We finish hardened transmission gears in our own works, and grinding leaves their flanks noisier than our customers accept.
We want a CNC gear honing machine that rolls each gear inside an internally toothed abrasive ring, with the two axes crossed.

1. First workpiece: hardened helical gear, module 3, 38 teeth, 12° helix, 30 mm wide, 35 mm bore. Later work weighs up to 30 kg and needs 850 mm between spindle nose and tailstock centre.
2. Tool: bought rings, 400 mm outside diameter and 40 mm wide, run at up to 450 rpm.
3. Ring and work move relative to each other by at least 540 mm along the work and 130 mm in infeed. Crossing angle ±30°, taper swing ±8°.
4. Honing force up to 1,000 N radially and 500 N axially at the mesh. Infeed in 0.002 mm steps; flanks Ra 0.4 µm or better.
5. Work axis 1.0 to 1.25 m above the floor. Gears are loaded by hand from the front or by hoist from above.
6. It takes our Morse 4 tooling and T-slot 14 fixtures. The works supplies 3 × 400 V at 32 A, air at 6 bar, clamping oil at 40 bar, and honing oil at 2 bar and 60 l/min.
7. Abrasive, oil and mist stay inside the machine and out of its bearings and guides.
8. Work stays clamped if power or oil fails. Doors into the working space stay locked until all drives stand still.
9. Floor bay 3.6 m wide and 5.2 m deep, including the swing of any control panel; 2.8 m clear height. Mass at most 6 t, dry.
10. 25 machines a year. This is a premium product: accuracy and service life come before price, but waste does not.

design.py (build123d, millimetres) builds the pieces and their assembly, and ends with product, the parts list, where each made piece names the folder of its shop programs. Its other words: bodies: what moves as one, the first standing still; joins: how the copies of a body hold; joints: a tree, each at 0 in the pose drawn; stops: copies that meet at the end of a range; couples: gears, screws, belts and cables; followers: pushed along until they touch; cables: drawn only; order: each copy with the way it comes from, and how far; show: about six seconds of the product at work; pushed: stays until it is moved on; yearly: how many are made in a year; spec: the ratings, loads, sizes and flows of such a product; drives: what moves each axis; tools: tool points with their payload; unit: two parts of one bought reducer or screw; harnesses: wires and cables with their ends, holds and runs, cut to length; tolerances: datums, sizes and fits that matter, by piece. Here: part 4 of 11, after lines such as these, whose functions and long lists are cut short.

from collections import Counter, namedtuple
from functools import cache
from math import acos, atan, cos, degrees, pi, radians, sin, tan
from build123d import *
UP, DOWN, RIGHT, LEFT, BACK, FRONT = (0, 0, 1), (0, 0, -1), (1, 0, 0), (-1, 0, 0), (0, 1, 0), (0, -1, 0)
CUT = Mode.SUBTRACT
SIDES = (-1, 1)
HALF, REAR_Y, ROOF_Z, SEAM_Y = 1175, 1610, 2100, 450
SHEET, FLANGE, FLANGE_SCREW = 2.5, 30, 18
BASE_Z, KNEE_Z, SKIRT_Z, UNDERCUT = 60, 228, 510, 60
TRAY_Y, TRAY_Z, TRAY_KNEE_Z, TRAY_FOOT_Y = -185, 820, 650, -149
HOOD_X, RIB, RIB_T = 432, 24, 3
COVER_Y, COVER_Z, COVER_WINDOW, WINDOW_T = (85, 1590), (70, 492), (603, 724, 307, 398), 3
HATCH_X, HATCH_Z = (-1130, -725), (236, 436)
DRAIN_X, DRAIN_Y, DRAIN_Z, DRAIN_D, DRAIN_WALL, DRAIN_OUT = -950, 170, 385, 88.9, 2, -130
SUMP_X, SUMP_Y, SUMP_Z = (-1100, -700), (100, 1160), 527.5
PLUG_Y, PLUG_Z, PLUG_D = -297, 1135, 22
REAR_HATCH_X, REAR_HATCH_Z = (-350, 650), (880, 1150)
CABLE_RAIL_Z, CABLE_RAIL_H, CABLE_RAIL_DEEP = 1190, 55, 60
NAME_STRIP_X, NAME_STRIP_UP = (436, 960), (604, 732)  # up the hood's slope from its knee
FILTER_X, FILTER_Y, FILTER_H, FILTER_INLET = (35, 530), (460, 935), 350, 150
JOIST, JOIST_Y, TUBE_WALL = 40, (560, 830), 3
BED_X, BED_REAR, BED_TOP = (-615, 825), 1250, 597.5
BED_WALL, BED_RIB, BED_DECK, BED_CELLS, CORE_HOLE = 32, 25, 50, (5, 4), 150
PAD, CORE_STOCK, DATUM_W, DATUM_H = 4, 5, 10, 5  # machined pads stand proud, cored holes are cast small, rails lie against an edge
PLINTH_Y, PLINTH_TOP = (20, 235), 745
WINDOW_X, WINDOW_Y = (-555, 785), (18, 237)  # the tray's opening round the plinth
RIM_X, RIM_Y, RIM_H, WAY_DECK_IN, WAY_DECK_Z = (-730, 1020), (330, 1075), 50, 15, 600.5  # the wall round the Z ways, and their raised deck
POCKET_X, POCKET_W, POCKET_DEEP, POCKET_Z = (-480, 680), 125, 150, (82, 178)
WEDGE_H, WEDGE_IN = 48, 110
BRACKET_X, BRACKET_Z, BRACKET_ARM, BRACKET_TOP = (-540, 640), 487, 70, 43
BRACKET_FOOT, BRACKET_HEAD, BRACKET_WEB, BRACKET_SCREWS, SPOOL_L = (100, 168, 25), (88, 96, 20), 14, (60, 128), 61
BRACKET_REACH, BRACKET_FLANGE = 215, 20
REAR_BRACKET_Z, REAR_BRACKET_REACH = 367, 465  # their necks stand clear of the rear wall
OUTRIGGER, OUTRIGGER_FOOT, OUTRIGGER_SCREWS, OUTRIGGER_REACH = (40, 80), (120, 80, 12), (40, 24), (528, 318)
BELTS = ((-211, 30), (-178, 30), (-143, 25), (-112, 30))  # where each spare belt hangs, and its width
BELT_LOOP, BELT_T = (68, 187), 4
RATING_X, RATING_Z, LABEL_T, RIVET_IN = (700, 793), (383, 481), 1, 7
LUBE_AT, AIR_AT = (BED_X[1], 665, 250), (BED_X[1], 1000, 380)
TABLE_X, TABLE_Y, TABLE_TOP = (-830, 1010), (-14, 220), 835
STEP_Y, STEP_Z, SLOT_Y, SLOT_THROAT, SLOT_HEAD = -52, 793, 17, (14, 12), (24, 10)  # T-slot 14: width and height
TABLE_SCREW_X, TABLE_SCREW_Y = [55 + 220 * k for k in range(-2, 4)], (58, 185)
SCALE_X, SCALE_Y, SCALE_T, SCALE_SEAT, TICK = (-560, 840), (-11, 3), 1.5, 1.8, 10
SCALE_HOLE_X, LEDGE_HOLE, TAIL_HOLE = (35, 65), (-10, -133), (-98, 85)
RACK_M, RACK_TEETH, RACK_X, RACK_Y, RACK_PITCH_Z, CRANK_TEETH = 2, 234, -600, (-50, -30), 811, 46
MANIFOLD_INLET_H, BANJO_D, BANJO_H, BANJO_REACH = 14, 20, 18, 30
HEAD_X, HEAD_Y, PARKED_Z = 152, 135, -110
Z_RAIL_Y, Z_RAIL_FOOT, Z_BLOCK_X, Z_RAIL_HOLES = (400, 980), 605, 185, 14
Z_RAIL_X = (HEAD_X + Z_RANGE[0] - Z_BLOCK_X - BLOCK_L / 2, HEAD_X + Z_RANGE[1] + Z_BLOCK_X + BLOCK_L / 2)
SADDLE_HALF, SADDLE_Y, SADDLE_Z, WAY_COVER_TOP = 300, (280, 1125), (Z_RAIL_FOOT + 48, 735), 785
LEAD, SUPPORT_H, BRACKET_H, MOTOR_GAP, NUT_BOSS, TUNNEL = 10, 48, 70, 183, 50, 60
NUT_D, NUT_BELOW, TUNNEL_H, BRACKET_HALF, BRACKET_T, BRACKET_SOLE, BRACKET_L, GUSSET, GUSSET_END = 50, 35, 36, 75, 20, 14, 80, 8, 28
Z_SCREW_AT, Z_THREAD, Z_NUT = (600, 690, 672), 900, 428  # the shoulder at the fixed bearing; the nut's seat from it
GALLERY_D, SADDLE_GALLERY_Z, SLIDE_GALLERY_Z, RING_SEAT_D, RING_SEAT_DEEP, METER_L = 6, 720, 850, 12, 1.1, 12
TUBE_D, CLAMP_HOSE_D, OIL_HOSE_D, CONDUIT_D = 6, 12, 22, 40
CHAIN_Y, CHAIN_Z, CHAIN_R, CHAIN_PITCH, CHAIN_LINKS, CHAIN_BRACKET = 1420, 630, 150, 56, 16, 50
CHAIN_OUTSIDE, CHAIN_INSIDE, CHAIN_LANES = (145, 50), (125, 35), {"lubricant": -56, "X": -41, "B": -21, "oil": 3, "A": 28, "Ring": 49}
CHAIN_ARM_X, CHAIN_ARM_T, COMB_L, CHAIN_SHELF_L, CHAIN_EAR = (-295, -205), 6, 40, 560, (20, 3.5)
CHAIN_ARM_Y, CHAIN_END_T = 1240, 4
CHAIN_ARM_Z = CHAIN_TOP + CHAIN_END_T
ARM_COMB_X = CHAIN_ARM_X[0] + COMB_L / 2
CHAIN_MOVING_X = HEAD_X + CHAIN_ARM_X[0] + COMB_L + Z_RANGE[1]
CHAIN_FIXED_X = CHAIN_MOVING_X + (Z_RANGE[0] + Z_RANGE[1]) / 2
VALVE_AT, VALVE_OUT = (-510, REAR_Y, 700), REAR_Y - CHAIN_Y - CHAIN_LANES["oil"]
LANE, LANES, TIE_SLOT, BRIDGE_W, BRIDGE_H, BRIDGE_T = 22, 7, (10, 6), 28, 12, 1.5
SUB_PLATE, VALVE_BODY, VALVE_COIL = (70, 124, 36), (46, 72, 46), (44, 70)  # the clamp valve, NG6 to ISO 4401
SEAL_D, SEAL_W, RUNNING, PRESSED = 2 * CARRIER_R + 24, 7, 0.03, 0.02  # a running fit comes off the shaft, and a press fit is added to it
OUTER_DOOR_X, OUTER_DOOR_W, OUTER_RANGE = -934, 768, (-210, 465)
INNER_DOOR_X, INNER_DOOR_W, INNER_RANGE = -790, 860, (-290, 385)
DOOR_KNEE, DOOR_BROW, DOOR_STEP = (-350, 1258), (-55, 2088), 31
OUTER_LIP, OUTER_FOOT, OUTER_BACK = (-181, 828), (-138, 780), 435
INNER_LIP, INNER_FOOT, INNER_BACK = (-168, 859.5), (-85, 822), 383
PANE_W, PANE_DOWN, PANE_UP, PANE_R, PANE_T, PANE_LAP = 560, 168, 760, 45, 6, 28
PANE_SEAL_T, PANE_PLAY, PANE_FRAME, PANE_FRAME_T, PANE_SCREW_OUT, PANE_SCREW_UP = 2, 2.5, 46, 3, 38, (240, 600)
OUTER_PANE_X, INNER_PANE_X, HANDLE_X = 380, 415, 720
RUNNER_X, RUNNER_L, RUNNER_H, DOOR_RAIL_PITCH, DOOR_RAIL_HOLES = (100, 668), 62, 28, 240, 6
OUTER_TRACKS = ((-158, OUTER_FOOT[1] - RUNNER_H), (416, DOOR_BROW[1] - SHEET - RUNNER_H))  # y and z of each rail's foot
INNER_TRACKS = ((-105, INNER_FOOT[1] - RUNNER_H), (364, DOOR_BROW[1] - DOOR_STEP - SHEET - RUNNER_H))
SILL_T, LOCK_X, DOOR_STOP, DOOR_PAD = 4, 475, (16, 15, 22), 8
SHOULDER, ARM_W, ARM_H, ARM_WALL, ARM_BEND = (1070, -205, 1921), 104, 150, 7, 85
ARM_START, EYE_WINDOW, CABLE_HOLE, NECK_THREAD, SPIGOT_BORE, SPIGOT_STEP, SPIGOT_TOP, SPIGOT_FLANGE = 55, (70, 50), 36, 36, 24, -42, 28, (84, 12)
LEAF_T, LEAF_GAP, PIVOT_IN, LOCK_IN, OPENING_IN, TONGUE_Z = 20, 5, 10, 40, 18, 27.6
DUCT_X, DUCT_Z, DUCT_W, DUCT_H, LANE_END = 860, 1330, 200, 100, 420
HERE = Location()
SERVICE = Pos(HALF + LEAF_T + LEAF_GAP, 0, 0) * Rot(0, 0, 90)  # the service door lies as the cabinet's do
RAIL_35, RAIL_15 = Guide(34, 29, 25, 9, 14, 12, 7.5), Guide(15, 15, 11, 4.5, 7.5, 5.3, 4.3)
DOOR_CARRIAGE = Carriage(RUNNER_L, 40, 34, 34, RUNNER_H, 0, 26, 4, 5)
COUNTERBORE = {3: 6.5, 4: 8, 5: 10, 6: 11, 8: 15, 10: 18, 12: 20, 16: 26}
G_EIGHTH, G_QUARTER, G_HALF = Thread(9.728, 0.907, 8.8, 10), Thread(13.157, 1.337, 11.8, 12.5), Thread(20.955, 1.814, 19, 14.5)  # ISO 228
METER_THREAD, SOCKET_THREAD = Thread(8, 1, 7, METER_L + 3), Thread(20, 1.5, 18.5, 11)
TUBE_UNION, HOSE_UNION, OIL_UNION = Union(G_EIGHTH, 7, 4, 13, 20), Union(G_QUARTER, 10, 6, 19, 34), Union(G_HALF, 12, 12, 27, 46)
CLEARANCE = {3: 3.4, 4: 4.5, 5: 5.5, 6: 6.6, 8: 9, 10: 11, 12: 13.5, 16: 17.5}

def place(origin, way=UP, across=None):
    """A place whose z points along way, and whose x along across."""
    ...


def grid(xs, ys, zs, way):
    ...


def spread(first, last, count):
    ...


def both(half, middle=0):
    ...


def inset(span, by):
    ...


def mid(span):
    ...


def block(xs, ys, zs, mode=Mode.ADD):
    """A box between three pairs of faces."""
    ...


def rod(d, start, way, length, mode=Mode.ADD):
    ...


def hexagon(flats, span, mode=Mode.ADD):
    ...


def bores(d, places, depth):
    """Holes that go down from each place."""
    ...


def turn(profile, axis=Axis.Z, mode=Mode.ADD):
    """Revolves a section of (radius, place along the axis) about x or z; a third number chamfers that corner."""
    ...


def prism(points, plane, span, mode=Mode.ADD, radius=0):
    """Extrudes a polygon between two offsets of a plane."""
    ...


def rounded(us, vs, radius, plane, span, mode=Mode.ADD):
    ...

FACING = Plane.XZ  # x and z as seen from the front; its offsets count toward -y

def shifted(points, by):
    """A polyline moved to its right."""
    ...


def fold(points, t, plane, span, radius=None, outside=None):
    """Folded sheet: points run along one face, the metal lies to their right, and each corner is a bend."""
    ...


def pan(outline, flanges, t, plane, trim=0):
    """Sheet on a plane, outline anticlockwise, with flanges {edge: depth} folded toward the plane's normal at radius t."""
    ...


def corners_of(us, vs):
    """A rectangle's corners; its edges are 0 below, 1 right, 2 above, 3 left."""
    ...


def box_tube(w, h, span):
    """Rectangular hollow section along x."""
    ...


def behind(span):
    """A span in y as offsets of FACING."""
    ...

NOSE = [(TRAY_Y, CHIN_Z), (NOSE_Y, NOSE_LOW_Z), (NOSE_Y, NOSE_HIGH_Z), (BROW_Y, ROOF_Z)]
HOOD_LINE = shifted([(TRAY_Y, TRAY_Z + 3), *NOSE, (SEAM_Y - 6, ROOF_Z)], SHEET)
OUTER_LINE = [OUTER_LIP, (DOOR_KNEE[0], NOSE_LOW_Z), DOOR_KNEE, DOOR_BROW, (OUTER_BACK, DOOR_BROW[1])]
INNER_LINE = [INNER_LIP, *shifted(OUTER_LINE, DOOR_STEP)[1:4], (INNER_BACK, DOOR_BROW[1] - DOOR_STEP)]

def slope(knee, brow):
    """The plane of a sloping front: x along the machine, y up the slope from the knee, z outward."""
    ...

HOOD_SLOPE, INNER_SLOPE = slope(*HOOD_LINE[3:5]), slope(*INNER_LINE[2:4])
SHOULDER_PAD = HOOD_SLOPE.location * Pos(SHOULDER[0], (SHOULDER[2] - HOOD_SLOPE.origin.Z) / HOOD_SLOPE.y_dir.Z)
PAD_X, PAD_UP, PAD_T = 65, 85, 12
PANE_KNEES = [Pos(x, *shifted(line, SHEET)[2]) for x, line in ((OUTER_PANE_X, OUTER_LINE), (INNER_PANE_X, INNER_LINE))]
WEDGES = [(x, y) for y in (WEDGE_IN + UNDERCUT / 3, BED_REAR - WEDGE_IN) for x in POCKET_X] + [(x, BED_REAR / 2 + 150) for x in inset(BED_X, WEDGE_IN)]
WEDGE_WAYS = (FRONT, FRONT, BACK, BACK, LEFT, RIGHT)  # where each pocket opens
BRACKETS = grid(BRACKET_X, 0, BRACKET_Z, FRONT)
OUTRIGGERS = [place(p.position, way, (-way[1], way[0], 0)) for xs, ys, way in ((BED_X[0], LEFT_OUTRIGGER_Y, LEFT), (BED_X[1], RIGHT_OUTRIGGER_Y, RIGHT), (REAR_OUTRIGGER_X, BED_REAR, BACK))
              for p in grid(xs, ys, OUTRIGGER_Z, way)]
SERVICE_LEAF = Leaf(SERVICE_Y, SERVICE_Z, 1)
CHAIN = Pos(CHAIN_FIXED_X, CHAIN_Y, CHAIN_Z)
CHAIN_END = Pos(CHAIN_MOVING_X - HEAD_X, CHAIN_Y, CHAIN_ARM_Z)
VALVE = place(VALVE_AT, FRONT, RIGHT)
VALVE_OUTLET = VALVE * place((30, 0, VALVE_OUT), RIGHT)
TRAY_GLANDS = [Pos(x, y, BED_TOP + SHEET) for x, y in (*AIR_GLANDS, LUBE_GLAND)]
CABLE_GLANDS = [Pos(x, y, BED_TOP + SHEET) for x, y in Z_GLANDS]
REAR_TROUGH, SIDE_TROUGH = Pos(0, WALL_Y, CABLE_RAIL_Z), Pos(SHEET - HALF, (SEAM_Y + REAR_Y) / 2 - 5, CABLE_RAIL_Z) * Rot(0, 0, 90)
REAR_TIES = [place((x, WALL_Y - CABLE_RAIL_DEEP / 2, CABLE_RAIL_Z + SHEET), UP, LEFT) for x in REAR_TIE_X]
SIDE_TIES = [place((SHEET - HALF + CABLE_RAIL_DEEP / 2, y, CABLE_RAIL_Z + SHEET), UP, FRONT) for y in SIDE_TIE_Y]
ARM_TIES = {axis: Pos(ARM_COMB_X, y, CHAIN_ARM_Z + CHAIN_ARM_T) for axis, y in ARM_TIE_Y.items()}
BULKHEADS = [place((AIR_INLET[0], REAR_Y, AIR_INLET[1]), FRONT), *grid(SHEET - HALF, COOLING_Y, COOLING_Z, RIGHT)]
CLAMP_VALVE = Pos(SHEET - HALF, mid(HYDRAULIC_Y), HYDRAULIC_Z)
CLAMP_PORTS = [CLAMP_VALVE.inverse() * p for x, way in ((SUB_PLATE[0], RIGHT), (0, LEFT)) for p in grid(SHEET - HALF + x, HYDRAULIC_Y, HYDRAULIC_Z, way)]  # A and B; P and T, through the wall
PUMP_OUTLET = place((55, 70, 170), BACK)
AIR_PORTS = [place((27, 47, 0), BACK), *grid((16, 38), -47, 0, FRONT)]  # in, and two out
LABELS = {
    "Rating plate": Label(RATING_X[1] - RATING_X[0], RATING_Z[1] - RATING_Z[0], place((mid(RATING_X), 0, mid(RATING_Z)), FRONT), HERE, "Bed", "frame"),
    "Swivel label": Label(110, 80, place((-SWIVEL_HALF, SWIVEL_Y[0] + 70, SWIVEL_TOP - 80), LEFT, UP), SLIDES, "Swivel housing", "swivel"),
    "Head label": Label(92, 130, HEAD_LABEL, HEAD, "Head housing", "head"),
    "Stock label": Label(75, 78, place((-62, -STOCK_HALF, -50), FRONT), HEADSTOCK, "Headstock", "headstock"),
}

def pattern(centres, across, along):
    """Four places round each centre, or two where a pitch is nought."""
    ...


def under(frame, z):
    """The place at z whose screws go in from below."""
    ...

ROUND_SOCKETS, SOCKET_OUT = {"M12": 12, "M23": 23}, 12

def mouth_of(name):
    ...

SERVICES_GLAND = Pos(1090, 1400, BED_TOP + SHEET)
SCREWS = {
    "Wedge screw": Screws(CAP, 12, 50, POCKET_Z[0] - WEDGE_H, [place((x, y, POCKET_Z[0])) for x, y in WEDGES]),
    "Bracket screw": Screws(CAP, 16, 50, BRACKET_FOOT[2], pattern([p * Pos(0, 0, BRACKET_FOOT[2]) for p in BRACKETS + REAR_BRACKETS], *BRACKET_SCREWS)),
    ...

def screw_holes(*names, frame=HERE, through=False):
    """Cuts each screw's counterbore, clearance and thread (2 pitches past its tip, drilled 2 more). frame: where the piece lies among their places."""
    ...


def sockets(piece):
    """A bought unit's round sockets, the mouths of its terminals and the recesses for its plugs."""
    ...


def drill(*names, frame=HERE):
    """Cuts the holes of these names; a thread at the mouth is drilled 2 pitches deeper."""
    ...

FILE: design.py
# ---------------------------------------------------------------- bed, table and base

def screw_pads():
    """Where the Z screw's supports and its motor bracket stand: spans along x, and heights.."""
    x, _, z = Z_SCREW_AT
    return ((x - 5, x + 50), z - SUPPORT_H), (both(20, x - Z_THREAD - 7.5), z - SUPPORT_H), ((x + MOTOR_GAP - BRACKET_L - 2, x + MOTOR_GAP), z - BRACKET_H)


def bed_casting():
    """A ribbed iron box with a deck for the Z ways and a hollow plinth for the table."""
    xs, ys = [spread(*inset(span, BED_WALL - BED_RIB / 2), count + 1) for span, count in zip((BED_X, (0, BED_REAR)), BED_CELLS)]
    bays, rows = [[inset(span, BED_RIB / 2) for span in zip(lines, lines[1:])] for lines in (xs, ys)]
    floor, ceiling, plinth = BASE_Z + BED_WALL, BED_TOP - BED_DECK, inset(WINDOW_X, 5)
    with BuildPart() as bed:
        prism([(UNDERCUT, BASE_Z), (BED_REAR, BASE_Z), (BED_REAR, BED_TOP), (0, BED_TOP), (0, KNEE_Z)], Plane.YZ, BED_X)
        block(plinth, PLINTH_Y, (BED_TOP, PLINTH_TOP))
        block(plinth, (TABLE_Y[1], PLINTH_Y[1]), (PLINTH_TOP, PLINTH_TOP + 2 * DATUM_H))  # the table's datum edge
        for bay in bays:
            prism([(UNDERCUT + BED_WALL - 8, floor), (rows[0][1], floor), (rows[0][1], ceiling), (BED_WALL, ceiling), (BED_WALL, KNEE_Z + 5)], Plane.YZ, bay, CUT, 15)
            rounded((max(bay[0], plinth[0] + BED_WALL), min(bay[1], plinth[1] - BED_WALL)), inset(PLINTH_Y, BED_WALL), 15, Plane.XY, (ceiling - 20, PLINTH_TOP - BED_DECK), CUT)
            for row in rows[1:]:
                rounded(bay, row, 15, Plane.XY, (floor, ceiling), CUT)
            rod(CORE_HOLE, (mid(bay), mid(rows[0]), mid((floor, ceiling))), BACK, mid(rows[-1]) - mid(rows[0]), CUT)
        for row in rows:  # windows in the ribs
            rod(CORE_HOLE, (mid(bays[0]), mid(row), mid((floor, ceiling)) + 20), RIGHT, mid(bays[-1]) - mid(bays[0]), CUT)
        bores(CORE_HOLE, [Pos(mid(bay), mid(row), floor) for bay in bays for row in rows], BED_WALL)
        for x in BRACKET_X:  # bosses behind the lifting brackets
            block(both(55, x), (BED_WALL, BED_WALL + 20), (BRACKET_Z - 90, ceiling))
            block(both(55, x), (BED_REAR - BED_WALL - 20, BED_REAR - BED_WALL), both(90, BRACKET_Z - 120))
        for (x, y), way in zip(WEDGES, WEDGE_WAYS):  # a boss round each foot, with a pocket for its screw
            reach = lambda half, out: [(min(c - half, c + w * out), max(c + half, c + w * out)) for c, w in zip((x, y), way)]
            boss_x, boss_y = reach(POCKET_W / 2 + BED_RIB, WEDGE_IN)
            block(boss_x, (max(boss_y[0], UNDERCUT), boss_y[1]), (BASE_Z, POCKET_Z[1] + BED_RIB))
            if way == FRONT:
                prism([(UNDERCUT, BASE_Z), (UNDERCUT + BED_WALL, BASE_Z), (UNDERCUT + BED_WALL, POCKET_Z[1] + BED_RIB), (15, POCKET_Z[1] + BED_RIB)], Plane.YZ, boss_x)
            block(both(60, x), both(50, y), (WEDGE_H, BASE_Z))
            block(*reach(POCKET_W / 2, POCKET_DEEP), POCKET_Z, CUT)
        block(plinth, inset(RIM_Y, WAY_DECK_IN), (BED_TOP, WAY_DECK_Z))  # it stands above the tray's floor, so that no oil stays on it
        for y in Z_RAIL_Y:
            block(inset(Z_RAIL_X, -30), both(RAIL_35.width / 2 + DATUM_W, y), (BED_TOP, Z_RAIL_FOOT))
        block(inset(Z_RAIL_X, -30), (Z_RAIL_Y[0] - RAIL_35.width / 2 - DATUM_W, Z_RAIL_Y[0] - RAIL_35.width / 2), (Z_RAIL_FOOT, Z_RAIL_FOOT + DATUM_H))
        for span, top in screw_pads():
            block(span, both(BRACKET_HALF + 3, Z_SCREW_AT[1]), (BED_TOP, top))
    return bed.part


def make_bed():
    with BuildPart() as bed:
        add(bed_casting())
        screw_holes("Wedge screw", "Bracket screw", "Outrigger screw", "Tray screw", "Lubricator screw", "Air unit screw", "Clip screw", "Table screw", "Z rail screw", "Z stop screw", "Z support screw", "Z bracket screw")
        drill("Z bracket dowel", "Rating plate rivet")
    return bed.part


def make_levelling_wedge():
    with BuildPart() as wedge:
        block(both(57.5), both(50), (0, 14))
        block(both(54), both(47), (14, WEDGE_H - 14))
        block(both(57.5), both(50), (WEDGE_H - 14, WEDGE_H))
        with BuildSketch(FACING.offset(47)):
            with Locations((0, WEDGE_H / 2)):
                RegularPolygon(9.5, 6, major_radius=False)
        extrude(amount=14)
        rod(12, (0, 0, WEDGE_H), DOWN, 24, CUT)
    return wedge.part


def bracket_arm(reach):
    """An I-section arm, welded between its foot and its head; z points away from the bed."""
    with BuildPart() as arm:
        block(both(BRACKET_ARM / 2), both(BRACKET_TOP), (BRACKET_FOOT[2], reach))
        for side in SIDES:
            block((side * BRACKET_WEB / 2, side * BRACKET_ARM / 2), both(BRACKET_TOP - BRACKET_FLANGE), (BRACKET_FOOT[2], reach), CUT)
    return arm.part


def make_lifting_bracket():
    return bracket_arm(BRACKET_REACH)


def make_rear_lifting_bracket():
    return bracket_arm(REAR_BRACKET_REACH)


def make_outrigger_foot():
    w, h, t = OUTRIGGER_FOOT
    with BuildPart() as foot:
        rounded(both(w / 2), both(h / 2), 6, Plane.XY, (0, t))
        screw_holes("Outrigger screw", frame=OUTRIGGERS[0])
    return foot.part


def outrigger(reach):
    """A tube from the bed to the tray's rim, which carries the walls."""
    with BuildPart() as tube:
        box_tube(*OUTRIGGER, (OUTRIGGER_FOOT[2], reach))
    return tube.part


def make_long_outrigger():
    return outrigger(OUTRIGGER_REACH[0])


def make_short_outrigger():
    return outrigger(OUTRIGGER_REACH[1])


def make_bracket_foot():
    w, h, t = BRACKET_FOOT
    with BuildPart() as foot:
        rounded(both(w / 2), both(h / 2), 6, Plane.XY, (0, t))
        screw_holes("Bracket screw", frame=BRACKETS[0])
    return foot.part


def make_bracket_head():
    w, h, t = BRACKET_HEAD
    with BuildPart() as head:
        rounded(both(w / 2), both(h / 2), 14, Plane.XY, (0, t))
    return head.part


def make_bracket_spool():
    """The sling goes round its neck."""
    with BuildPart() as spool:
        turn([(0, 0), (33, 0, 1), (33, SPOOL_L - 24), (49, SPOOL_L - 24, 1), (49, SPOOL_L, 4), (0, SPOOL_L)])
    return spool.part


def make_spare_belt(width):
    (a, b), t = BELT_LOOP, BELT_T
    with BuildPart() as belt:
        with BuildSketch():
            Ellipse(a + t, b + t)
            Ellipse(a, b, mode=CUT)
        extrude(amount=-width)
    return belt.part


def hung(k):
    """A spare belt rests on the two top corners of the right bracket's arm."""
    a, b = BELT_LOOP
    drop = b * (1 - (BRACKET_ARM / 2 / a) ** 2) ** 0.5
    return place((BRACKET_X[1], BELTS[k][0], BRACKET_Z + BRACKET_TOP - 0.1 - drop), FRONT)


def label(name):
    w, h, *_ = LABELS[name]
    with BuildPart() as plate:
        rounded(both(w / 2), both(h / 2), 3, Plane.XY, (0, LABEL_T))
        bores(2.7, pattern([Pos(0, 0, LABEL_T)], w - 2 * RIVET_IN, h - 2 * RIVET_IN), LABEL_T)
    return plate.part


def labelled(name, plate):
    return LABELS[name].frame * LABELS[name].place * plate


def make_rating_plate():
    return label("Rating plate")


def table_casting():
    """A guide for both stocks, with a step for the rack; it is cored between its screws."""
    ribs = [TABLE_X[0] + 30, *TABLE_SCREW_X, TABLE_X[1] - 30]
    with BuildPart() as table:
        prism([(STEP_Y, PLINTH_TOP), (TABLE_Y[1], PLINTH_TOP), (TABLE_Y[1], TABLE_TOP), (TABLE_Y[0], TABLE_TOP), (TABLE_Y[0], STEP_Z), (STEP_Y, STEP_Z)], Plane.YZ, TABLE_X)
        for span in zip(ribs, ribs[1:]):
            rounded(inset(span, 28), (PLINTH_Y[0] + BED_WALL, TABLE_Y[1] - 28), 20, Plane.XY, (PLINTH_TOP, TABLE_TOP - 35), CUT)
    return table.part


def t_slot():
    """The section of the T-slot 14, as y and z."""
    half = [(SLOT_THROAT[0] / 2, 0), (SLOT_THROAT[0] / 2, SLOT_THROAT[1]), (SLOT_HEAD[0] / 2, SLOT_THROAT[1]), (SLOT_HEAD[0] / 2, SLOT_THROAT[1] + SLOT_HEAD[1])]
    return [(SLOT_Y + side * y, TABLE_TOP - deep) for side in SIDES for y, deep in half[::-side]]


def make_table():
    with BuildPart() as table:
        add(table_casting())
        prism(t_slot(), Plane.YZ, TABLE_X, CUT)
        block(TABLE_X, (TABLE_Y[0], SCALE_Y[1]), (TABLE_TOP - SCALE_SEAT, TABLE_TOP), CUT)
        screw_holes("Table screw", "Rack screw")
        drill("Stock stop", "Table eye")
    return table.part


@cache
def make_dowel(d, length):
    """Ground to m6."""
    with BuildPart() as dowel:
        turn([(0, 0), (d / 2 + PRESSED / 2, 0, 0.06 * d), (d / 2 + PRESSED / 2, length, 0.06 * d), (0, length)])
    return dowel.part


def make_cap_plug(d):
    with BuildPart() as plug:
        turn([(0, -5), (d / 2 + 0.2, -5, 0.5), (d / 2 + 0.2, 0), (0, 0)])
    return plug.part


def scale_ticks():
    top = SCALE_Y[1] - SCALE_Y[0] - 1.5
    return [(x, (top - (5 if x % (5 * TICK) else 9), top)) for x in range(TICK, SCALE_X[1] - SCALE_X[0], TICK)]


def make_table_scale():
    length, width = SCALE_X[1] - SCALE_X[0], SCALE_Y[1] - SCALE_Y[0]
    with BuildPart() as scale_strip:
        block((0, length), (0, width), (0, SCALE_T))
        with BuildSketch(Plane.XY.offset(SCALE_T)):
            for x, ys in scale_ticks():
                with Locations((x, mid(ys))):
                    Rectangle(0.3, ys[1] - ys[0])
        extrude(amount=-0.3, mode=CUT)
        bores(4, grid([x - SCALE_X[0] for x in SCALE_HOLE_X], width / 2, SCALE_T, UP), SCALE_T)
    return scale_strip.part


def make_rack():
    """Module 2, 20 x 20; the pitch line lies on z = 0."""
    pitch, lean = pi * RACK_M, tan(radians(20))
    gap = [(-pitch / 4 - RACK_M * lean - 0.05, RACK_M), (-pitch / 4 + 1.25 * RACK_M * lean - 0.05, -1.25 * RACK_M)]
    top = [((k + 0.5) * pitch + x, z) for k in range(RACK_TEETH) for x, z in (*gap, *[(-x, z) for x, z in gap[::-1]])]
    with BuildPart() as rack:
        prism([(0, STEP_Z - RACK_PITCH_Z), (0, RACK_M), *top, (RACK_TEETH * pitch, RACK_M), (RACK_TEETH * pitch, STEP_Z - RACK_PITCH_Z)], FACING, both(10))
        screw_holes("Rack screw", frame=RACK)
    return rack.part


RACK = Pos(RACK_X, mid(RACK_Y), RACK_PITCH_Z)
LEFT_WALL = Plane.YZ.offset(-HALF)


def handed(side, outline, flanges, trim=0):
    """A side panel folded inward, on the left (-1) or mirrored to the right (1)."""
    with BuildPart() as panel:
        pan(outline, flanges, SHEET, LEFT_WALL, trim)
    return panel.part if side < 0 else mirror(panel.part, Plane.YZ, mode=Mode.PRIVATE)


def make_tray():
    """Front, floor and back of the oil tray in one sheet; it lies on the bed in sealant."""
    with BuildPart() as tray:
        fold([(REAR_Y - FLANGE, TRAY_Z), (REAR_Y, TRAY_Z), (REAR_Y, BED_TOP), (TRAY_FOOT_Y, BED_TOP), (TRAY_Y, TRAY_KNEE_Z), (TRAY_Y, TRAY_Z)], SHEET, Plane.YZ, both(HALF - SHEET))
        for side in SIDES:
            block((side * (HALF - FLANGE - 1), side * HALF), (REAR_Y - FLANGE, REAR_Y), (TRAY_Z - 3 * SHEET, TRAY_Z), CUT)
        for ys in (WINDOW_Y, inset(RIM_Y, WAY_DECK_IN - 3)):
            block(WINDOW_X, ys, (BED_TOP, BED_TOP + SHEET), CUT)
        rounded(inset(SUMP_X, 10), inset(SUMP_Y, 10), 10, Plane.XY, (BED_TOP, BED_TOP + SHEET), CUT)
        bores(12.2, TRAY_GLANDS, SHEET)
        bores(25.3, [*CABLE_GLANDS, SERVICES_GLAND], SHEET)
        bores(27, [VALVE * Pos(0, 0, SHEET)], SHEET)
        screw_holes("Tray screw")
    return tray.part


def tray_side(side):
    outline = [(0, SKIRT_Z), (REAR_Y, SKIRT_Z), (REAR_Y, TRAY_Z), (TRAY_Y, TRAY_Z), (TRAY_Y, TRAY_KNEE_Z), (TRAY_FOOT_Y, BED_TOP), (0, BED_TOP)]
    with BuildPart() as panel:
        add(handed(side, outline, {0: FLANGE, 2: FLANGE}, 6))
        screw_holes("Base side screw", "Wall screw")
    return panel.part


def make_left_tray_side():
    return tray_side(-1)


def make_right_tray_side():
    return tray_side(1)


def corner_span(side):
    """From the bed's end to the side panel."""
    return (SHEET - HALF, BED_X[0] - 1) if side < 0 else (BED_X[1] + 1, HALF - SHEET)


def skirt(side):
    with BuildPart() as strip:
        block(corner_span(side), (0, SHEET), (SKIRT_Z, BED_TOP))
    return strip.part


def make_left_skirt():
    return skirt(-1)


def make_right_skirt():
    return skirt(1)


def make_door_sill():
    """Two ledges inside the tray for the doors' lower rails."""
    low, high = OUTER_TRACKS[0], INNER_TRACKS[0]
    with BuildPart() as sill:
        fold([(TRAY_Y + SHEET, low[1]), (high[0] - 26, low[1]), (high[0] - 26, high[1]), (high[0] + 25, high[1]), (high[0] + 25, high[1] - 28)], SILL_T, Plane.YZ, (SHEET - HALF, HOOD_X))
        screw_holes("Door rail screw", "Door stop screw")
    return sill.part


def make_sump():
    """Welded tight under the tray: 60 l/min stand 16 deep over the drain, and so stay below the ways.."""
    with BuildPart() as sump:
        pan(corners_of(SUMP_X, SUMP_Y), dict.fromkeys(range(4), BED_TOP - SUMP_Z), SHEET, Plane.XY.offset(SUMP_Z))
        rod(DRAIN_D - 2 * DRAIN_WALL, (DRAIN_X, DRAIN_Y, SUMP_Z), UP, SHEET, CUT)
    return sump.part


def make_way_rim():
    """Two angles, welded tight to each other and to the tray's floor under the way covers, lead the used oil round the Z ways and their motor."""
    side = (RIM_Y[1] - RIM_Y[0] + SHEET) / 2
    with BuildPart() as rim:
        fold([(RIM_X[0], side), (RIM_X[1], side), (RIM_X[1], 0)], SHEET, Plane.XY, both(RIM_H / 2))
    return rim.part


def mitred_tube(length):
    """The drain's tube along x, with its mitre's middle at x = length; the long side lies toward +y."""
    with BuildPart() as tube:
        rod(DRAIN_D, (0, 0, 0), RIGHT, length + DRAIN_D)
        rod(DRAIN_D - 2 * DRAIN_WALL, (0, 0, 0), RIGHT, length + DRAIN_D, CUT)
        split(bisect_by=Plane((length, 0, 0), z_dir=(-1, 1, 0)), keep=Keep.TOP)
    return tube.part


def make_drain_pipe():
    return mitred_tube(DRAIN_Y - DRAIN_OUT)


def make_drain_stub():
    return mitred_tube(SUMP_Z - DRAIN_Z)


def make_drain_coupling():
    """The hose to the oil unit goes on here."""
    with BuildPart() as coupling:
        turn([(DRAIN_D / 2, -70), (56, -70), (56, -52), (62, -52), (62, 8), (56, 16), (40, 16), (40, 0), (DRAIN_D / 2, 0)])
    return coupling.part


def base_side(side):
    with BuildPart() as panel:
        add(handed(side, [(UNDERCUT, BASE_Z), (REAR_Y, BASE_Z), (REAR_Y, SKIRT_Z), (0, SKIRT_Z), (0, KNEE_Z)], {0: FLANGE, 1: FLANGE, 2: FLANGE}, 6))
        if side > 0:
            rounded(inset(COVER_Y, 45), inset(COVER_Z, 42), 20, Plane.YZ, (HALF - SHEET, HALF), CUT)
        screw_holes("Base side screw", "Base back screw", "Cover screw")
    return panel.part


def make_left_base_side():
    return base_side(-1)


def make_right_base_side():
    return base_side(1)


def base_front(side):
    with BuildPart() as panel:
        fold([(UNDERCUT, BASE_Z), (0, KNEE_Z), (0, SKIRT_Z - 1)], SHEET, Plane.YZ, corner_span(side))
        if side < 0:
            rounded(inset(HATCH_X, 26), (HATCH_Z[0] + 26, HATCH_Z[1] + 2), 10, FACING, (-SHEET, 0), CUT)
            screw_holes("Hatch screw")
    return panel.part


def make_left_base_front():
    return base_front(-1)


def make_right_base_front():
    return base_front(1)


def make_drain_hatch():
    with BuildPart() as hatch:
        rounded(HATCH_X, inset(HATCH_Z, -3), 4, FACING, (0, SHEET))
        rod(DRAIN_D + 3, (DRAIN_X, 0, DRAIN_Z), FRONT, SHEET, CUT)
        screw_holes("Hatch screw")
    return hatch.part


def make_base_cover():
    with BuildPart() as cover:
        rounded(COVER_Y, COVER_Z, 4, Plane.YZ, (HALF, HALF + SHEET))
        rounded(COVER_WINDOW[:2], COVER_WINDOW[2:], 3, Plane.YZ, (HALF, HALF + SHEET), CUT)
        screw_holes("Cover screw")
    return cover.part


def make_sight_window():
    with BuildPart() as pane:
        rounded(inset(COVER_WINDOW[:2], -12), inset(COVER_WINDOW[2:], -12), 4, Plane.YZ, (HALF - WINDOW_T, HALF))
    return pane.part

def make_base_back():
    with BuildPart() as panel:
        pan(corners_of(both(HALF), (BASE_Z, BED_TOP)), {0: FLANGE}, SHEET, FACING.offset(-REAR_Y - SHEET), FLANGE + 2)
        bores(13.5, BULKHEADS[:1], SHEET)
        for x in BRACKET_X:
            rounded(both(52, x), both(52, REAR_BRACKET_Z), 12, FACING, behind((REAR_Y, REAR_Y + SHEET)), CUT)
        screw_holes("Base back screw")
    return panel.part


def make_lubrication_pump():
    """2 l, 24 V; x points away from the bed."""
    with BuildPart() as pump:
        rounded((4, 125), both(85), 15, Plane.XY, (0, 130))
        rounded((4, 125), both(88), 10, Plane.XY, (130, 145))
        rounded((4, 105), both(70), 10, Plane.XY, (145, 250))
        block((0, 4), both(107.5), (135, 185))
        bores(G_EIGHTH.d, [PUMP_OUTLET], G_EIGHTH.deep)
        screw_holes("Lubricator screw", frame=Pos(LUBE_AT))
        sockets("Lubrication pump")
    return pump.part


def make_air_service_unit():
    """Dump valve, filter, regulator, pressure switch, and the quill's valve with its two pilot checks and throttles."""
    with BuildPart() as unit:
        block((0, 4), both(14), both(42))
        block((4, 50), both(47), both(20))
        for y in both(27):
            rod(34, (31, y, -88), UP, 70)
        rod(30, (31, -27, 20), UP, 48)
        block((14, 50), (14, 46), (20, 72))  # the dump valve's coil, with the pressure switch on it
        rod(24, (32, 30, 72), UP, 30)
        for z in both(9):  # the throttles
            rod(10, (50, -36, z), RIGHT, 12)
        bores(G_QUARTER.d, AIR_PORTS[:1], G_QUARTER.deep)
        bores(G_EIGHTH.d, AIR_PORTS[1:], G_EIGHTH.deep)
        screw_holes("Air unit screw", frame=Pos(AIR_AT))
        sockets("Air service unit")
    return unit.part


# ---------------------------------------------------------------- fittings and the energy chain

@cache
def make_union(union, stud=None):
    """A straight fitting with a stud to ISO 1179, and a nut or a crimped sleeve for its line."""
    with BuildPart() as fitting:
        turn([(0, -(stud or union.stud)), (union.thread.d / 2, -(stud or union.stud), 0.6), (union.thread.d / 2, 0), (0.44 * union.flats, 0), (0.44 * union.flats, union.high, 1), (0, union.high)])
        hexagon(union.flats, (0, 0.22 * union.high))
        hexagon(union.flats, (0.35 * union.high, 0.65 * union.high))
        Hole(union.bore / 2)
    return fitting.part


def make_elbow():
    """A banjo G1/4, which stands still while its screw is tightened; its line leaves toward -x."""
    bore, middle = G_QUARTER.d / 2 + 0.05, (0, 0, BANJO_H / 2)
    with BuildPart() as elbow:
        rod(BANJO_D, (0, 0, 0), UP, BANJO_H)
        rod(14, middle, LEFT, BANJO_REACH)
        turn([(0, 0), (bore, 0), *corners_of((bore, bore + 1.5), inset((0, BANJO_H), 5)), (bore, BANJO_H), (0, BANJO_H)], mode=CUT)
        rod(HOSE_UNION.bore - 1, middle, LEFT, BANJO_REACH, CUT)
    return elbow.part


def make_banjo_screw():
    """A hollow screw G1/4, tightened from above with a socket."""
    with BuildPart() as screw:
        turn([(0, -HOSE_UNION.stud), (G_QUARTER.d / 2, -HOSE_UNION.stud, 0.6), (G_QUARTER.d / 2, BANJO_H), (0, BANJO_H)])
        hexagon(17, (BANJO_H, BANJO_H + 6))
        rod(HOSE_UNION.bore, (0, 0, -HOSE_UNION.stud), UP, HOSE_UNION.stud + BANJO_H - 5, CUT)
        rod(HOSE_UNION.bore - 1, (BANJO_D / 2, 0, BANJO_H / 2), LEFT, BANJO_D, CUT)
    return screw.part


def make_screw_plug():
    """DIN 908, G1/8."""
    with BuildPart() as plug:
        turn([(0, -8), (G_EIGHTH.d / 2, -8, 0.6), (G_EIGHTH.d / 2, 0), (7, 0), (7, 3, 0.5), (0, 3)])
        hexagon(5, (-2, 3), CUT)
    return plug.part


def make_metering_unit():
    """It lets 0.1 cm3 through at each stroke of the pump."""
    with BuildPart() as unit:
        turn([(0.75, -METER_L), (METER_THREAD.d / 2, -METER_L, 0.6), (METER_THREAD.d / 2, 0), (0.75, 0)])
        hexagon(4, (-3, 0), CUT)
    return unit.part


def make_o_ring():
    """9 x 1.5."""
    with BuildPart() as ring:
        Torus(5.25, 0.75)
    return ring.part


def make_breather():
    """G1/8, with a sintered cap."""
    with BuildPart() as breather:
        turn([(0, -6), (G_EIGHTH.d / 2, -6, 0.6), (G_EIGHTH.d / 2, 0), (5.5, 0), (5.5, 4), (4, 12, 1), (0, 12)])
        hexagon(13, (0, 4))
        rod(GALLERY_D, (0, 0, -6), UP, 15, CUT)
    return breather.part


def make_overflow_valve():
    """It lets spent oil out of the head, and no honing oil in."""
    with BuildPart() as valve:
        turn([(0, -8), (G_EIGHTH.d / 2, -8, 0.6), (G_EIGHTH.d / 2, 0), (0, 0)])
        hexagon(13, (0, 4))
        Hole(2)
    return valve.part


def make_grease_nipple():
    """DIN 71412 A, G1/8."""
    with BuildPart() as nipple:
        turn([(0, -6), (G_EIGHTH.d / 2, -6, 0.6), (G_EIGHTH.d / 2, 0), (2.6, 0), (2.6, 8), (3.25, 9.5), (2, 12), (0, 12)])
        hexagon(11, (0, 4))
    return nipple.part


def make_gland(thread, bore, flats, high):
    with BuildPart() as gland:
        turn([(0, -9), (thread / 2, -9, 0.6), (thread / 2, 0), (0.47 * flats, 0), (0.47 * flats, high, 0.1 * flats), (0, high)])
        hexagon(flats, (0, 0.2 * high))
        Hole(bore / 2)
    return gland.part


def make_conduit_gland():
    with BuildPart() as gland:
        add(make_gland(40, 32, 52, 35))
        bores(CONDUIT_D, [Pos(0, 0, 35)], 24)
    return gland.part


def make_panel_nut(thread, flats, high):
    with BuildPart() as nut:
        hexagon(flats, (0, high))
        Hole(thread / 2)
    return nut.part


def make_tube_clip():
    with BuildPart() as clip:
        rod(TUBE_D + 4, (-6, 0, 5), RIGHT, 12)
        rounded(both(6), (0, 17), 2, Plane.XY, (0, 3))
        rod(TUBE_D, (-6, 0, 5), RIGHT, 12, CUT)
        bores(CLEARANCE[5], [Pos(0, 11, 3)], 3)
    return clip.part


def make_pipe_clamp(clamp):
    """DIN 3015; the line runs along y."""
    with BuildPart() as body:
        rounded(both(clamp.wide / 2), both(15), 4, Plane.XY, (0, clamp.high))
        rod(clamp.bore, (0, -15, clamp.high / 2), BACK, 30, CUT)
        with Locations(*grid(both(clamp.screws / 2), 0, clamp.high, UP)):
            CounterBoreHole(CLEARANCE[6] / 2, COUNTERBORE[6] / 2, clamp.high - clamp.grip)
    return body.part


def make_oil_valve():
    """An angle valve with its coil on top; the G3/4 inlet goes through the tray's back, and z points into the machine."""
    with BuildPart() as valve:
        turn([(0, -28), (13.22, -28, 1), (13.22, SHEET), (19, SHEET), (19, 10), (14, 10), (14, VALVE_OUT), (0, VALVE_OUT)])
        hexagon(36, (SHEET, 12))
        block((-22, 30), both(20), both(22, VALVE_OUT))
        block(both(18), (20, 68), both(21, VALVE_OUT))
        rod(OIL_UNION.bore + 2, (0, 0, -28), UP, 36 + VALVE_OUT, CUT)
        rod(OIL_UNION.bore, (0, 0, VALVE_OUT), RIGHT, 30, CUT)
        bores(G_HALF.d, [VALVE.inverse() * VALVE_OUTLET], G_HALF.deep)
        sockets("Oil valve")
    return valve.part


def make_clamp_valve():
    """A 4/2 spool valve on its sub-plate: its spring holds the work clamped, and its coil releases it."""
    (out, wide, high), (body_w, body_l, body_h), (coil_d, coil_l) = SUB_PLATE, VALVE_BODY, VALVE_COIL
    spool = (high + body_h) / 2
    with BuildPart() as valve:
        block((0, out), both(wide / 2), both(high / 2))
        rounded(both(body_w / 2, out / 2), both(body_l / 2), 4, Plane.XY, (high / 2, high / 2 + body_h))
        rod(coil_d, (out / 2, body_l / 2 - 4, spool), BACK, coil_l + 4)
        block(both(14, out / 2), (body_l / 2 + coil_l - 30, body_l / 2 + coil_l), (spool, spool + coil_d))
        bores(G_QUARTER.d, CLAMP_PORTS, G_QUARTER.deep)
        screw_holes("Clamp valve screw", frame=CLAMP_VALVE)
        sockets("Clamp valve")
    return valve.part


def make_energy_chain():
    """Its fixed end lies at the origin; the loop stands toward +x, as the saddle's place has it."""
    (wide, high), ahead = CHAIN_OUTSIDE, CHAIN_MOVING_X - CHAIN_FIXED_X
    bend = (CHAIN_LINKS * CHAIN_PITCH + 2 * CHAIN_BRACKET - pi * CHAIN_R + ahead) / 2
    middle = high / 2 + CHAIN_R

    def station(s):
        """The place at s along the links' middle; z points out of the loop."""
        turned = min(max((s - bend) / CHAIN_R, 0), pi)
        return Pos(bend, 0, middle) * Rot(0, 180 - degrees(turned), 0) * Pos(bend + turned * CHAIN_R - s, 0, CHAIN_R)

    joints = [CHAIN_BRACKET + CHAIN_PITCH * k for k in range(CHAIN_LINKS + 1)]
    with BuildPart() as chain:
        for (w, h), mode in ((CHAIN_OUTSIDE, Mode.ADD), (CHAIN_INSIDE, CUT)):
            with BuildSketch(FACING) as band:
                with Locations((0, middle)):
                    SlotCenterToCenter(2 * bend, 2 * CHAIN_R + h)
                    SlotCenterToCenter(2 * bend, 2 * CHAIN_R - h, mode=CUT)
                Polygon((0, 0), (2 * bend, 0), (2 * bend, 2 * middle), (ahead, 2 * middle), (ahead, middle), (0, middle), align=None, mode=Mode.INTERSECT)
            extrude(band.sketch, w / 2, both=True, mode=mode)
        with Locations(*[station(s + CHAIN_PITCH / 2) for s in joints[:-1]]):  # windows between the cross bars
            Box(0.55 * CHAIN_PITCH, CHAIN_INSIDE[0], 1.3 * high, mode=CUT)
        bores(0.44 * high, [station(s) * place((0, side * wide / 2, 0), (0, side, 0)) for s in joints for side in SIDES], 1)  # the links' pins
        rounded((10, CHAIN_BRACKET - 10), both(wide / 2 + CHAIN_EAR[0]), 4, Plane.XY, (0, CHAIN_EAR[1]))
        screw_holes("Chain screw", frame=CHAIN)
    return chain.part


def make_chain_end():
    """The chain's moving bracket: its cheeks take the pivots of the last link, and it is screwed under the arm."""
    wide, high = CHAIN_OUTSIDE
    with BuildPart() as bracket:
        rounded((0, CHAIN_BRACKET), both(wide / 2 + CHAIN_EAR[0]), 4, Plane.XY, (-CHAIN_END_T - high, 0))
        block((0, CHAIN_BRACKET), both(wide / 2 + 0.1), (-CHAIN_END_T - high, 0.1 - CHAIN_END_T), CUT)
        screw_holes("Chain end screw", frame=CHAIN_END)
    return bracket.part


def tie_slots(places, depth, sides=both(LANE / 2)):
    """Slots for a cable tie on both sides of each place."""
    spots = {tuple(round(v, 3) for v in (p * Pos(0, y)).position): p * Pos(0, y) for p in places for y in sides}
    for spot in spots.values():
        rounded(both(TIE_SLOT[0] / 2), both(TIE_SLOT[1] / 2), 2, Plane(spot), (-depth, 0), CUT)


def comb(x, z, depth):
    """A slot on each side of each of the chain's lanes."""
    lanes = list(CHAIN_LANES.values())
    tie_slots([Pos(x, CHAIN_Y, z)], depth, (lanes[0] - 8, *map(mid, zip(lanes, lanes[1:])), lanes[-1] + 12))


def bridge_lane(k):
    return Pos(0, LANE * (k - (LANES - 1) / 2), BRIDGE_H)


def make_tie_bridge():
    """A slotted channel that stands on z = 0; the cables cross it along x."""
    with BuildPart() as bridge:
        fold([(-BRIDGE_W / 2, 0), (-BRIDGE_W / 2, BRIDGE_H), (BRIDGE_W / 2, BRIDGE_H), (BRIDGE_W / 2, 0)], BRIDGE_T, FACING, both(LANE * (LANES + 1) / 2))
        tie_slots([bridge_lane(k) for k in range(LANES)], BRIDGE_T)
    return bridge.part


def make_chain_shelf():
    """The chain's lower run lies on it."""
    (front, rear), floor = both(CHAIN_OUTSIDE[0] / 2 + 35, CHAIN_Y), BED_TOP + SHEET
    with BuildPart() as shelf:
        fold([(front, floor), (front, CHAIN_Z), (rear, CHAIN_Z), (rear, floor)], SHEET, Plane.YZ, (CHAIN_FIXED_X - COMB_L, CHAIN_FIXED_X - COMB_L + CHAIN_SHELF_L))
        comb(CHAIN_FIXED_X - COMB_L / 2, CHAIN_Z, SHEET)
        screw_holes("Chain screw")
    return shelf.part


def make_chain_arm():
    """It reaches from the saddle's back over the chain's moving end."""
    top = CHAIN_ARM_Z + CHAIN_ARM_T
    with BuildPart() as arm:
        front, rear = both(CHAIN_OUTSIDE[0] / 2 + CHAIN_EAR[0] + 2, CHAIN_Y)
        fold([(CHAIN_ARM_Y, SADDLE_Z[0] + PAD), (CHAIN_ARM_Y, top), (rear, top)], CHAIN_ARM_T, Plane.YZ, CHAIN_ARM_X, 12)
        end = CHAIN_MOVING_X - HEAD_X + CHAIN_BRACKET
        prism([(CHAIN_ARM_X[1], front - 30), (CHAIN_ARM_X[1] + 30, front), (end, front), (end, rear), (CHAIN_ARM_X[1], rear)], Plane.XY, (top - CHAIN_ARM_T, top))
        comb(ARM_COMB_X, top, CHAIN_ARM_T)
        tie_slots(ARM_TIES.values(), CHAIN_ARM_T)
        screw_holes("Chain arm screw", "Chain end screw")
    return arm.part


def make_chain_gusset():
    y, z = CHAIN_ARM_Y + CHAIN_ARM_T, CHAIN_ARM_Z
    with BuildPart() as gusset:
        prism([(y, z - 240), (y + 15, z - 240), (y + 90, z - 15), (y + 90, z), (y + 15, z), (y, z - 15)], Plane.YZ, both(CHAIN_ARM_T / 2, mid(CHAIN_ARM_X)))
    return gusset.part


# ---------------------------------------------------------------- walls, hood and sliding doors

def front_wall(side):
    with BuildPart() as wall:
        add(handed(side, [(TRAY_Y, TRAY_Z), (SEAM_Y, TRAY_Z), (SEAM_Y, ROOF_Z), *NOSE[::-1]], dict.fromkeys(range(6), FLANGE)))
        rod(PLUG_D, (-HALF, PLUG_Y, PLUG_Z), RIGHT, 2 * HALF, CUT)
        bores(13.5, BULKHEADS[1:], SHEET)
        bores(26, [CLAMP_VALVE * p * Pos(0, 0, SHEET) for p in CLAMP_PORTS[2:]], SHEET)
        screw_holes("Wall screw", "Seam screw", "Guard lock screw", "Clamp valve screw")
    return wall.part


def make_left_front_wall():
    return front_wall(-1)


def make_right_front_wall():
    return front_wall(1)


def make_wall_plug():
    with BuildPart() as plug:
        turn([(0, -10), (PLUG_D / 2 - 1, -10), (PLUG_D / 2 + 0.8, -SHEET), (PLUG_D / 2 + 0.1, -SHEET), (PLUG_D / 2 + 0.1, 0), (15, 0), (14, 4), (6, 4), (6, 2), (0, 2)])
    return plug.part


def opening(leaf):
    return inset(leaf.xs, OPENING_IN), inset(leaf.zs, OPENING_IN)


def side_wall(side):
    with BuildPart() as wall:
        add(handed(side, corners_of((SEAM_Y, REAR_Y), (TRAY_Z, ROOF_Z)), dict.fromkeys(range(4), FLANGE)))
        if side > 0:
            rounded(*opening(SERVICE_LEAF), 10, Plane.YZ, (HALF - SHEET, HALF), CUT)
            screw_holes("Service pivot screw", frame=SERVICE.inverse())
        screw_holes("Wall screw", "Seam screw", "Rear wall screw", "Roof screw")
    return wall.part


def make_left_side_wall():
    return side_wall(-1)


def make_right_side_wall():
    return side_wall(1)


def make_rear_wall():
    with BuildPart() as wall:
        pan(corners_of(both(HALF - 6), (TRAY_Z, ROOF_Z)), {0: FLANGE, 2: FLANGE}, SHEET, FACING.offset(SHEET - REAR_Y), FLANGE - 4)
        rounded(inset(REAR_HATCH_X, 28), inset(REAR_HATCH_Z, 28), 15, FACING, behind((REAR_Y - 2 * SHEET, REAR_Y)), CUT)
        rounded(both(DUCT_W / 2 + 2, DUCT_X), both(DUCT_H / 2 + 2, DUCT_Z), 6, FACING, behind((REAR_Y - 2 * SHEET, REAR_Y)), CUT)
        screw_holes("Rear wall screw", "Rear hatch screw", "Roof screw")
    return wall.part


def make_rear_hatch():
    with BuildPart() as hatch:
        rounded(REAR_HATCH_X, REAR_HATCH_Z, 4, FACING, behind((REAR_Y - SHEET, REAR_Y)))
        screw_holes("Rear hatch screw")
    return hatch.part


def cable_trough(length, frame, ties):
    """An open channel for cables and hoses; its back lies on y = 0."""
    with BuildPart() as trough:
        fold([(0, CABLE_RAIL_H), (0, 0), (-CABLE_RAIL_DEEP, 0), (-CABLE_RAIL_DEEP, CABLE_RAIL_H / 2)], SHEET, Plane.YZ, both(length / 2))
        tie_slots([frame.inverse() * p for p in ties], SHEET)
    return trough.part


def make_rear_trough():
    return cable_trough(2 * (HALF - 75), REAR_TROUGH, REAR_TIES)


def make_side_trough():
    return cable_trough(REAR_Y - SEAM_Y - 80, SIDE_TROUGH, SIDE_TIES)


def make_roof():
    with BuildPart() as roof:
        block(both(HALF), (SEAM_Y, REAR_Y), (ROOF_Z, ROOF_Z + SHEET))
        rod(FILTER_INLET, (mid(FILTER_X), mid(FILTER_Y), ROOF_Z), UP, SHEET, CUT)
        rod(26, mouth_of("E2 in").position, UP, SOCKET_OUT, CUT)
        screw_holes("Roof screw", "Filter screw", "Lamp screw")
    return roof.part


def make_roof_joist():
    with BuildPart() as joist:
        box_tube(JOIST, JOIST, both(HALF - FLANGE - 5))
    return joist.part


def make_hood():
    with BuildPart() as hood:
        fold(HOOD_LINE, SHEET, Plane.YZ, (HOOD_X, HALF - 2 * SHEET - 0.5))
        bores(CABLE_HOLE, [SHOULDER_PAD], SHEET)
        screw_holes("Strip screw", "Shoulder screw")
    return hood.part


def rib(line, end, width=RIB):
    """A flat stiffener that follows the inside of a folded front; it lies on x = 0."""
    with BuildPart() as strip:
        fold(shifted([*line[:-1], (end, line[-1][1])], SHEET), width, Plane.YZ, (0, RIB_T), 3, SHEET)
        if line[0][0] < INNER_LIP[0]:  # the inner door's lip passes here
            block((0, RIB_T), (INNER_LIP[0] - 6, 0), (0, 900), CUT)
    return strip.part


def make_hood_rib():
    return rib(HOOD_LINE[1:], OUTER_BACK - 50, 18)


def make_arm_backing():
    """Takes the arm's screws behind the hood, and carries its moment to the hood's rib and the side wall."""
    with BuildPart() as plate:
        block([x - SHOULDER[0] for x in (HOOD_X + RIB_T, HALF - SHEET)], both(PAD_UP + 20), (-SHEET - PAD_T, -SHEET))
        bores(PAD_T, [SHOULDER_PAD.inverse() * p for p in SCREWS["Strip screw"].places], 2 * PAD_T)  # room for the name strip's screws
        bores(CABLE_HOLE, [HERE], SHEET + PAD_T)
        screw_holes("Shoulder screw", frame=SHOULDER_PAD)
    return plate.part


def make_name_strip():
    with BuildPart() as strip:
        rounded(NAME_STRIP_X, NAME_STRIP_UP, 2, Plane.XY, (0, 1))
        screw_holes("Strip screw", frame=HOOD_SLOPE.location)
    return strip.part


def make_roof_beam():
    """Two ledges from wall to wall for the doors' upper rails."""
    low, high = INNER_TRACKS[1], OUTER_TRACKS[1]
    web = SEAM_Y - SHEET - SILL_T
    with BuildPart() as beam:
        fold([(low[0] - 28, low[1] - 30), (low[0] - 28, low[1]), (low[0] + 25, low[1]), (low[0] + 25, high[1]), (web, high[1]), (web, ROOF_Z - 6)], SILL_T, Plane.YZ, both(HALF - 2 * SHEET - 0.5))
        screw_holes("Door rail screw", "Door lock screw")
    return beam.part


def window(x, knee, brow, wider=0, radius=PANE_R, deep=6):
    """Cuts a door's opening, which runs over its knee and up the slope."""
    xs = both(PANE_W / 2 + wider, x)
    rounded(xs, (knee[1] - PANE_DOWN - wider, knee[1] + 60), radius, FACING, behind(both(deep, knee[0])), CUT)
    rounded(xs, (-60, PANE_UP + wider), radius, slope(knee, brow), both(deep), CUT)


def sliding_door(line, foot, width, pane_x, *screws):
    with BuildPart() as door:
        fold([foot, (line[0][0], foot[1]), *line], SHEET, Plane.YZ, (0, width))
        window(pane_x, *line[2:4])
        screw_holes(*screws)
    return door.part


def make_outer_door():
    with BuildPart() as door:
        add(sliding_door(OUTER_LINE, OUTER_FOOT, OUTER_DOOR_W, OUTER_PANE_X, "Outer runner screw"))
        over_runner = Pos(INNER_DOOR_X - OUTER_DOOR_X + RUNNER_X[0], INNER_TRACKS[1][0], DOOR_BROW[1])
        bores(10, pattern([over_runner], DOOR_CARRIAGE.along, DOOR_CARRIAGE.across), SHEET)  # for the key of the inner door's screws
    return door.part


def make_inner_door():
    return sliding_door(INNER_LINE, INNER_FOOT, INNER_DOOR_W, INNER_PANE_X, "Inner runner screw", "Handle screw", "Tongue screw")


def make_outer_door_rib():
    with BuildPart() as strip:
        add(rib(OUTER_LINE, OUTER_BACK - 50))
        screw_holes("Guard bolt screw")
    return strip.part


def make_inner_door_rib():
    return rib(INNER_LINE, INNER_BACK - 50)


def pane_line(lap=PANE_LAP):
    """The door's inner face in front of the pane, with its knee on the x axis."""
    up = INNER_SLOPE.y_dir * (PANE_UP + lap)
    return [(0, -PANE_DOWN - lap), (0, 0), (up.Y, up.Z)]


def handle_notches():
    """Room for the heads of the handle's screws."""
    bores(16, [PANE_KNEES[1].inverse() * under(p, 0) for p in SCREWS["Handle screw"].places], PANE_SEAL_T + PANE_T)


def make_pane_seal():
    """Foam tape, which keeps the oil in and lets the pane grow with heat."""
    with BuildPart() as seal:
        fold(pane_line(), PANE_SEAL_T, Plane.YZ, both(PANE_W / 2 + PANE_LAP))
        window(0, *pane_line()[1:])
        handle_notches()
    return seal.part


def make_door_pane():
    """Polycarbonate, bent hot and clamped inside the door."""
    with BuildPart() as pane:
        fold(shifted(pane_line(), PANE_SEAL_T), PANE_T, Plane.YZ, both(PANE_W / 2 + PANE_LAP))
        handle_notches()
    return pane.part


def make_pane_frame():
    """It clamps the pane's rim onto the seal, and leaves it room to grow."""
    line = shifted(pane_line(PANE_FRAME), PANE_SEAL_T + PANE_T)
    with BuildPart() as frame:
        fold(line, PANE_FRAME_T, Plane.YZ, both(PANE_W / 2 + PANE_FRAME))
        window(0, *line[1:])
        screw_holes("Inner pane screw", frame=PANE_KNEES[1])
    return frame.part
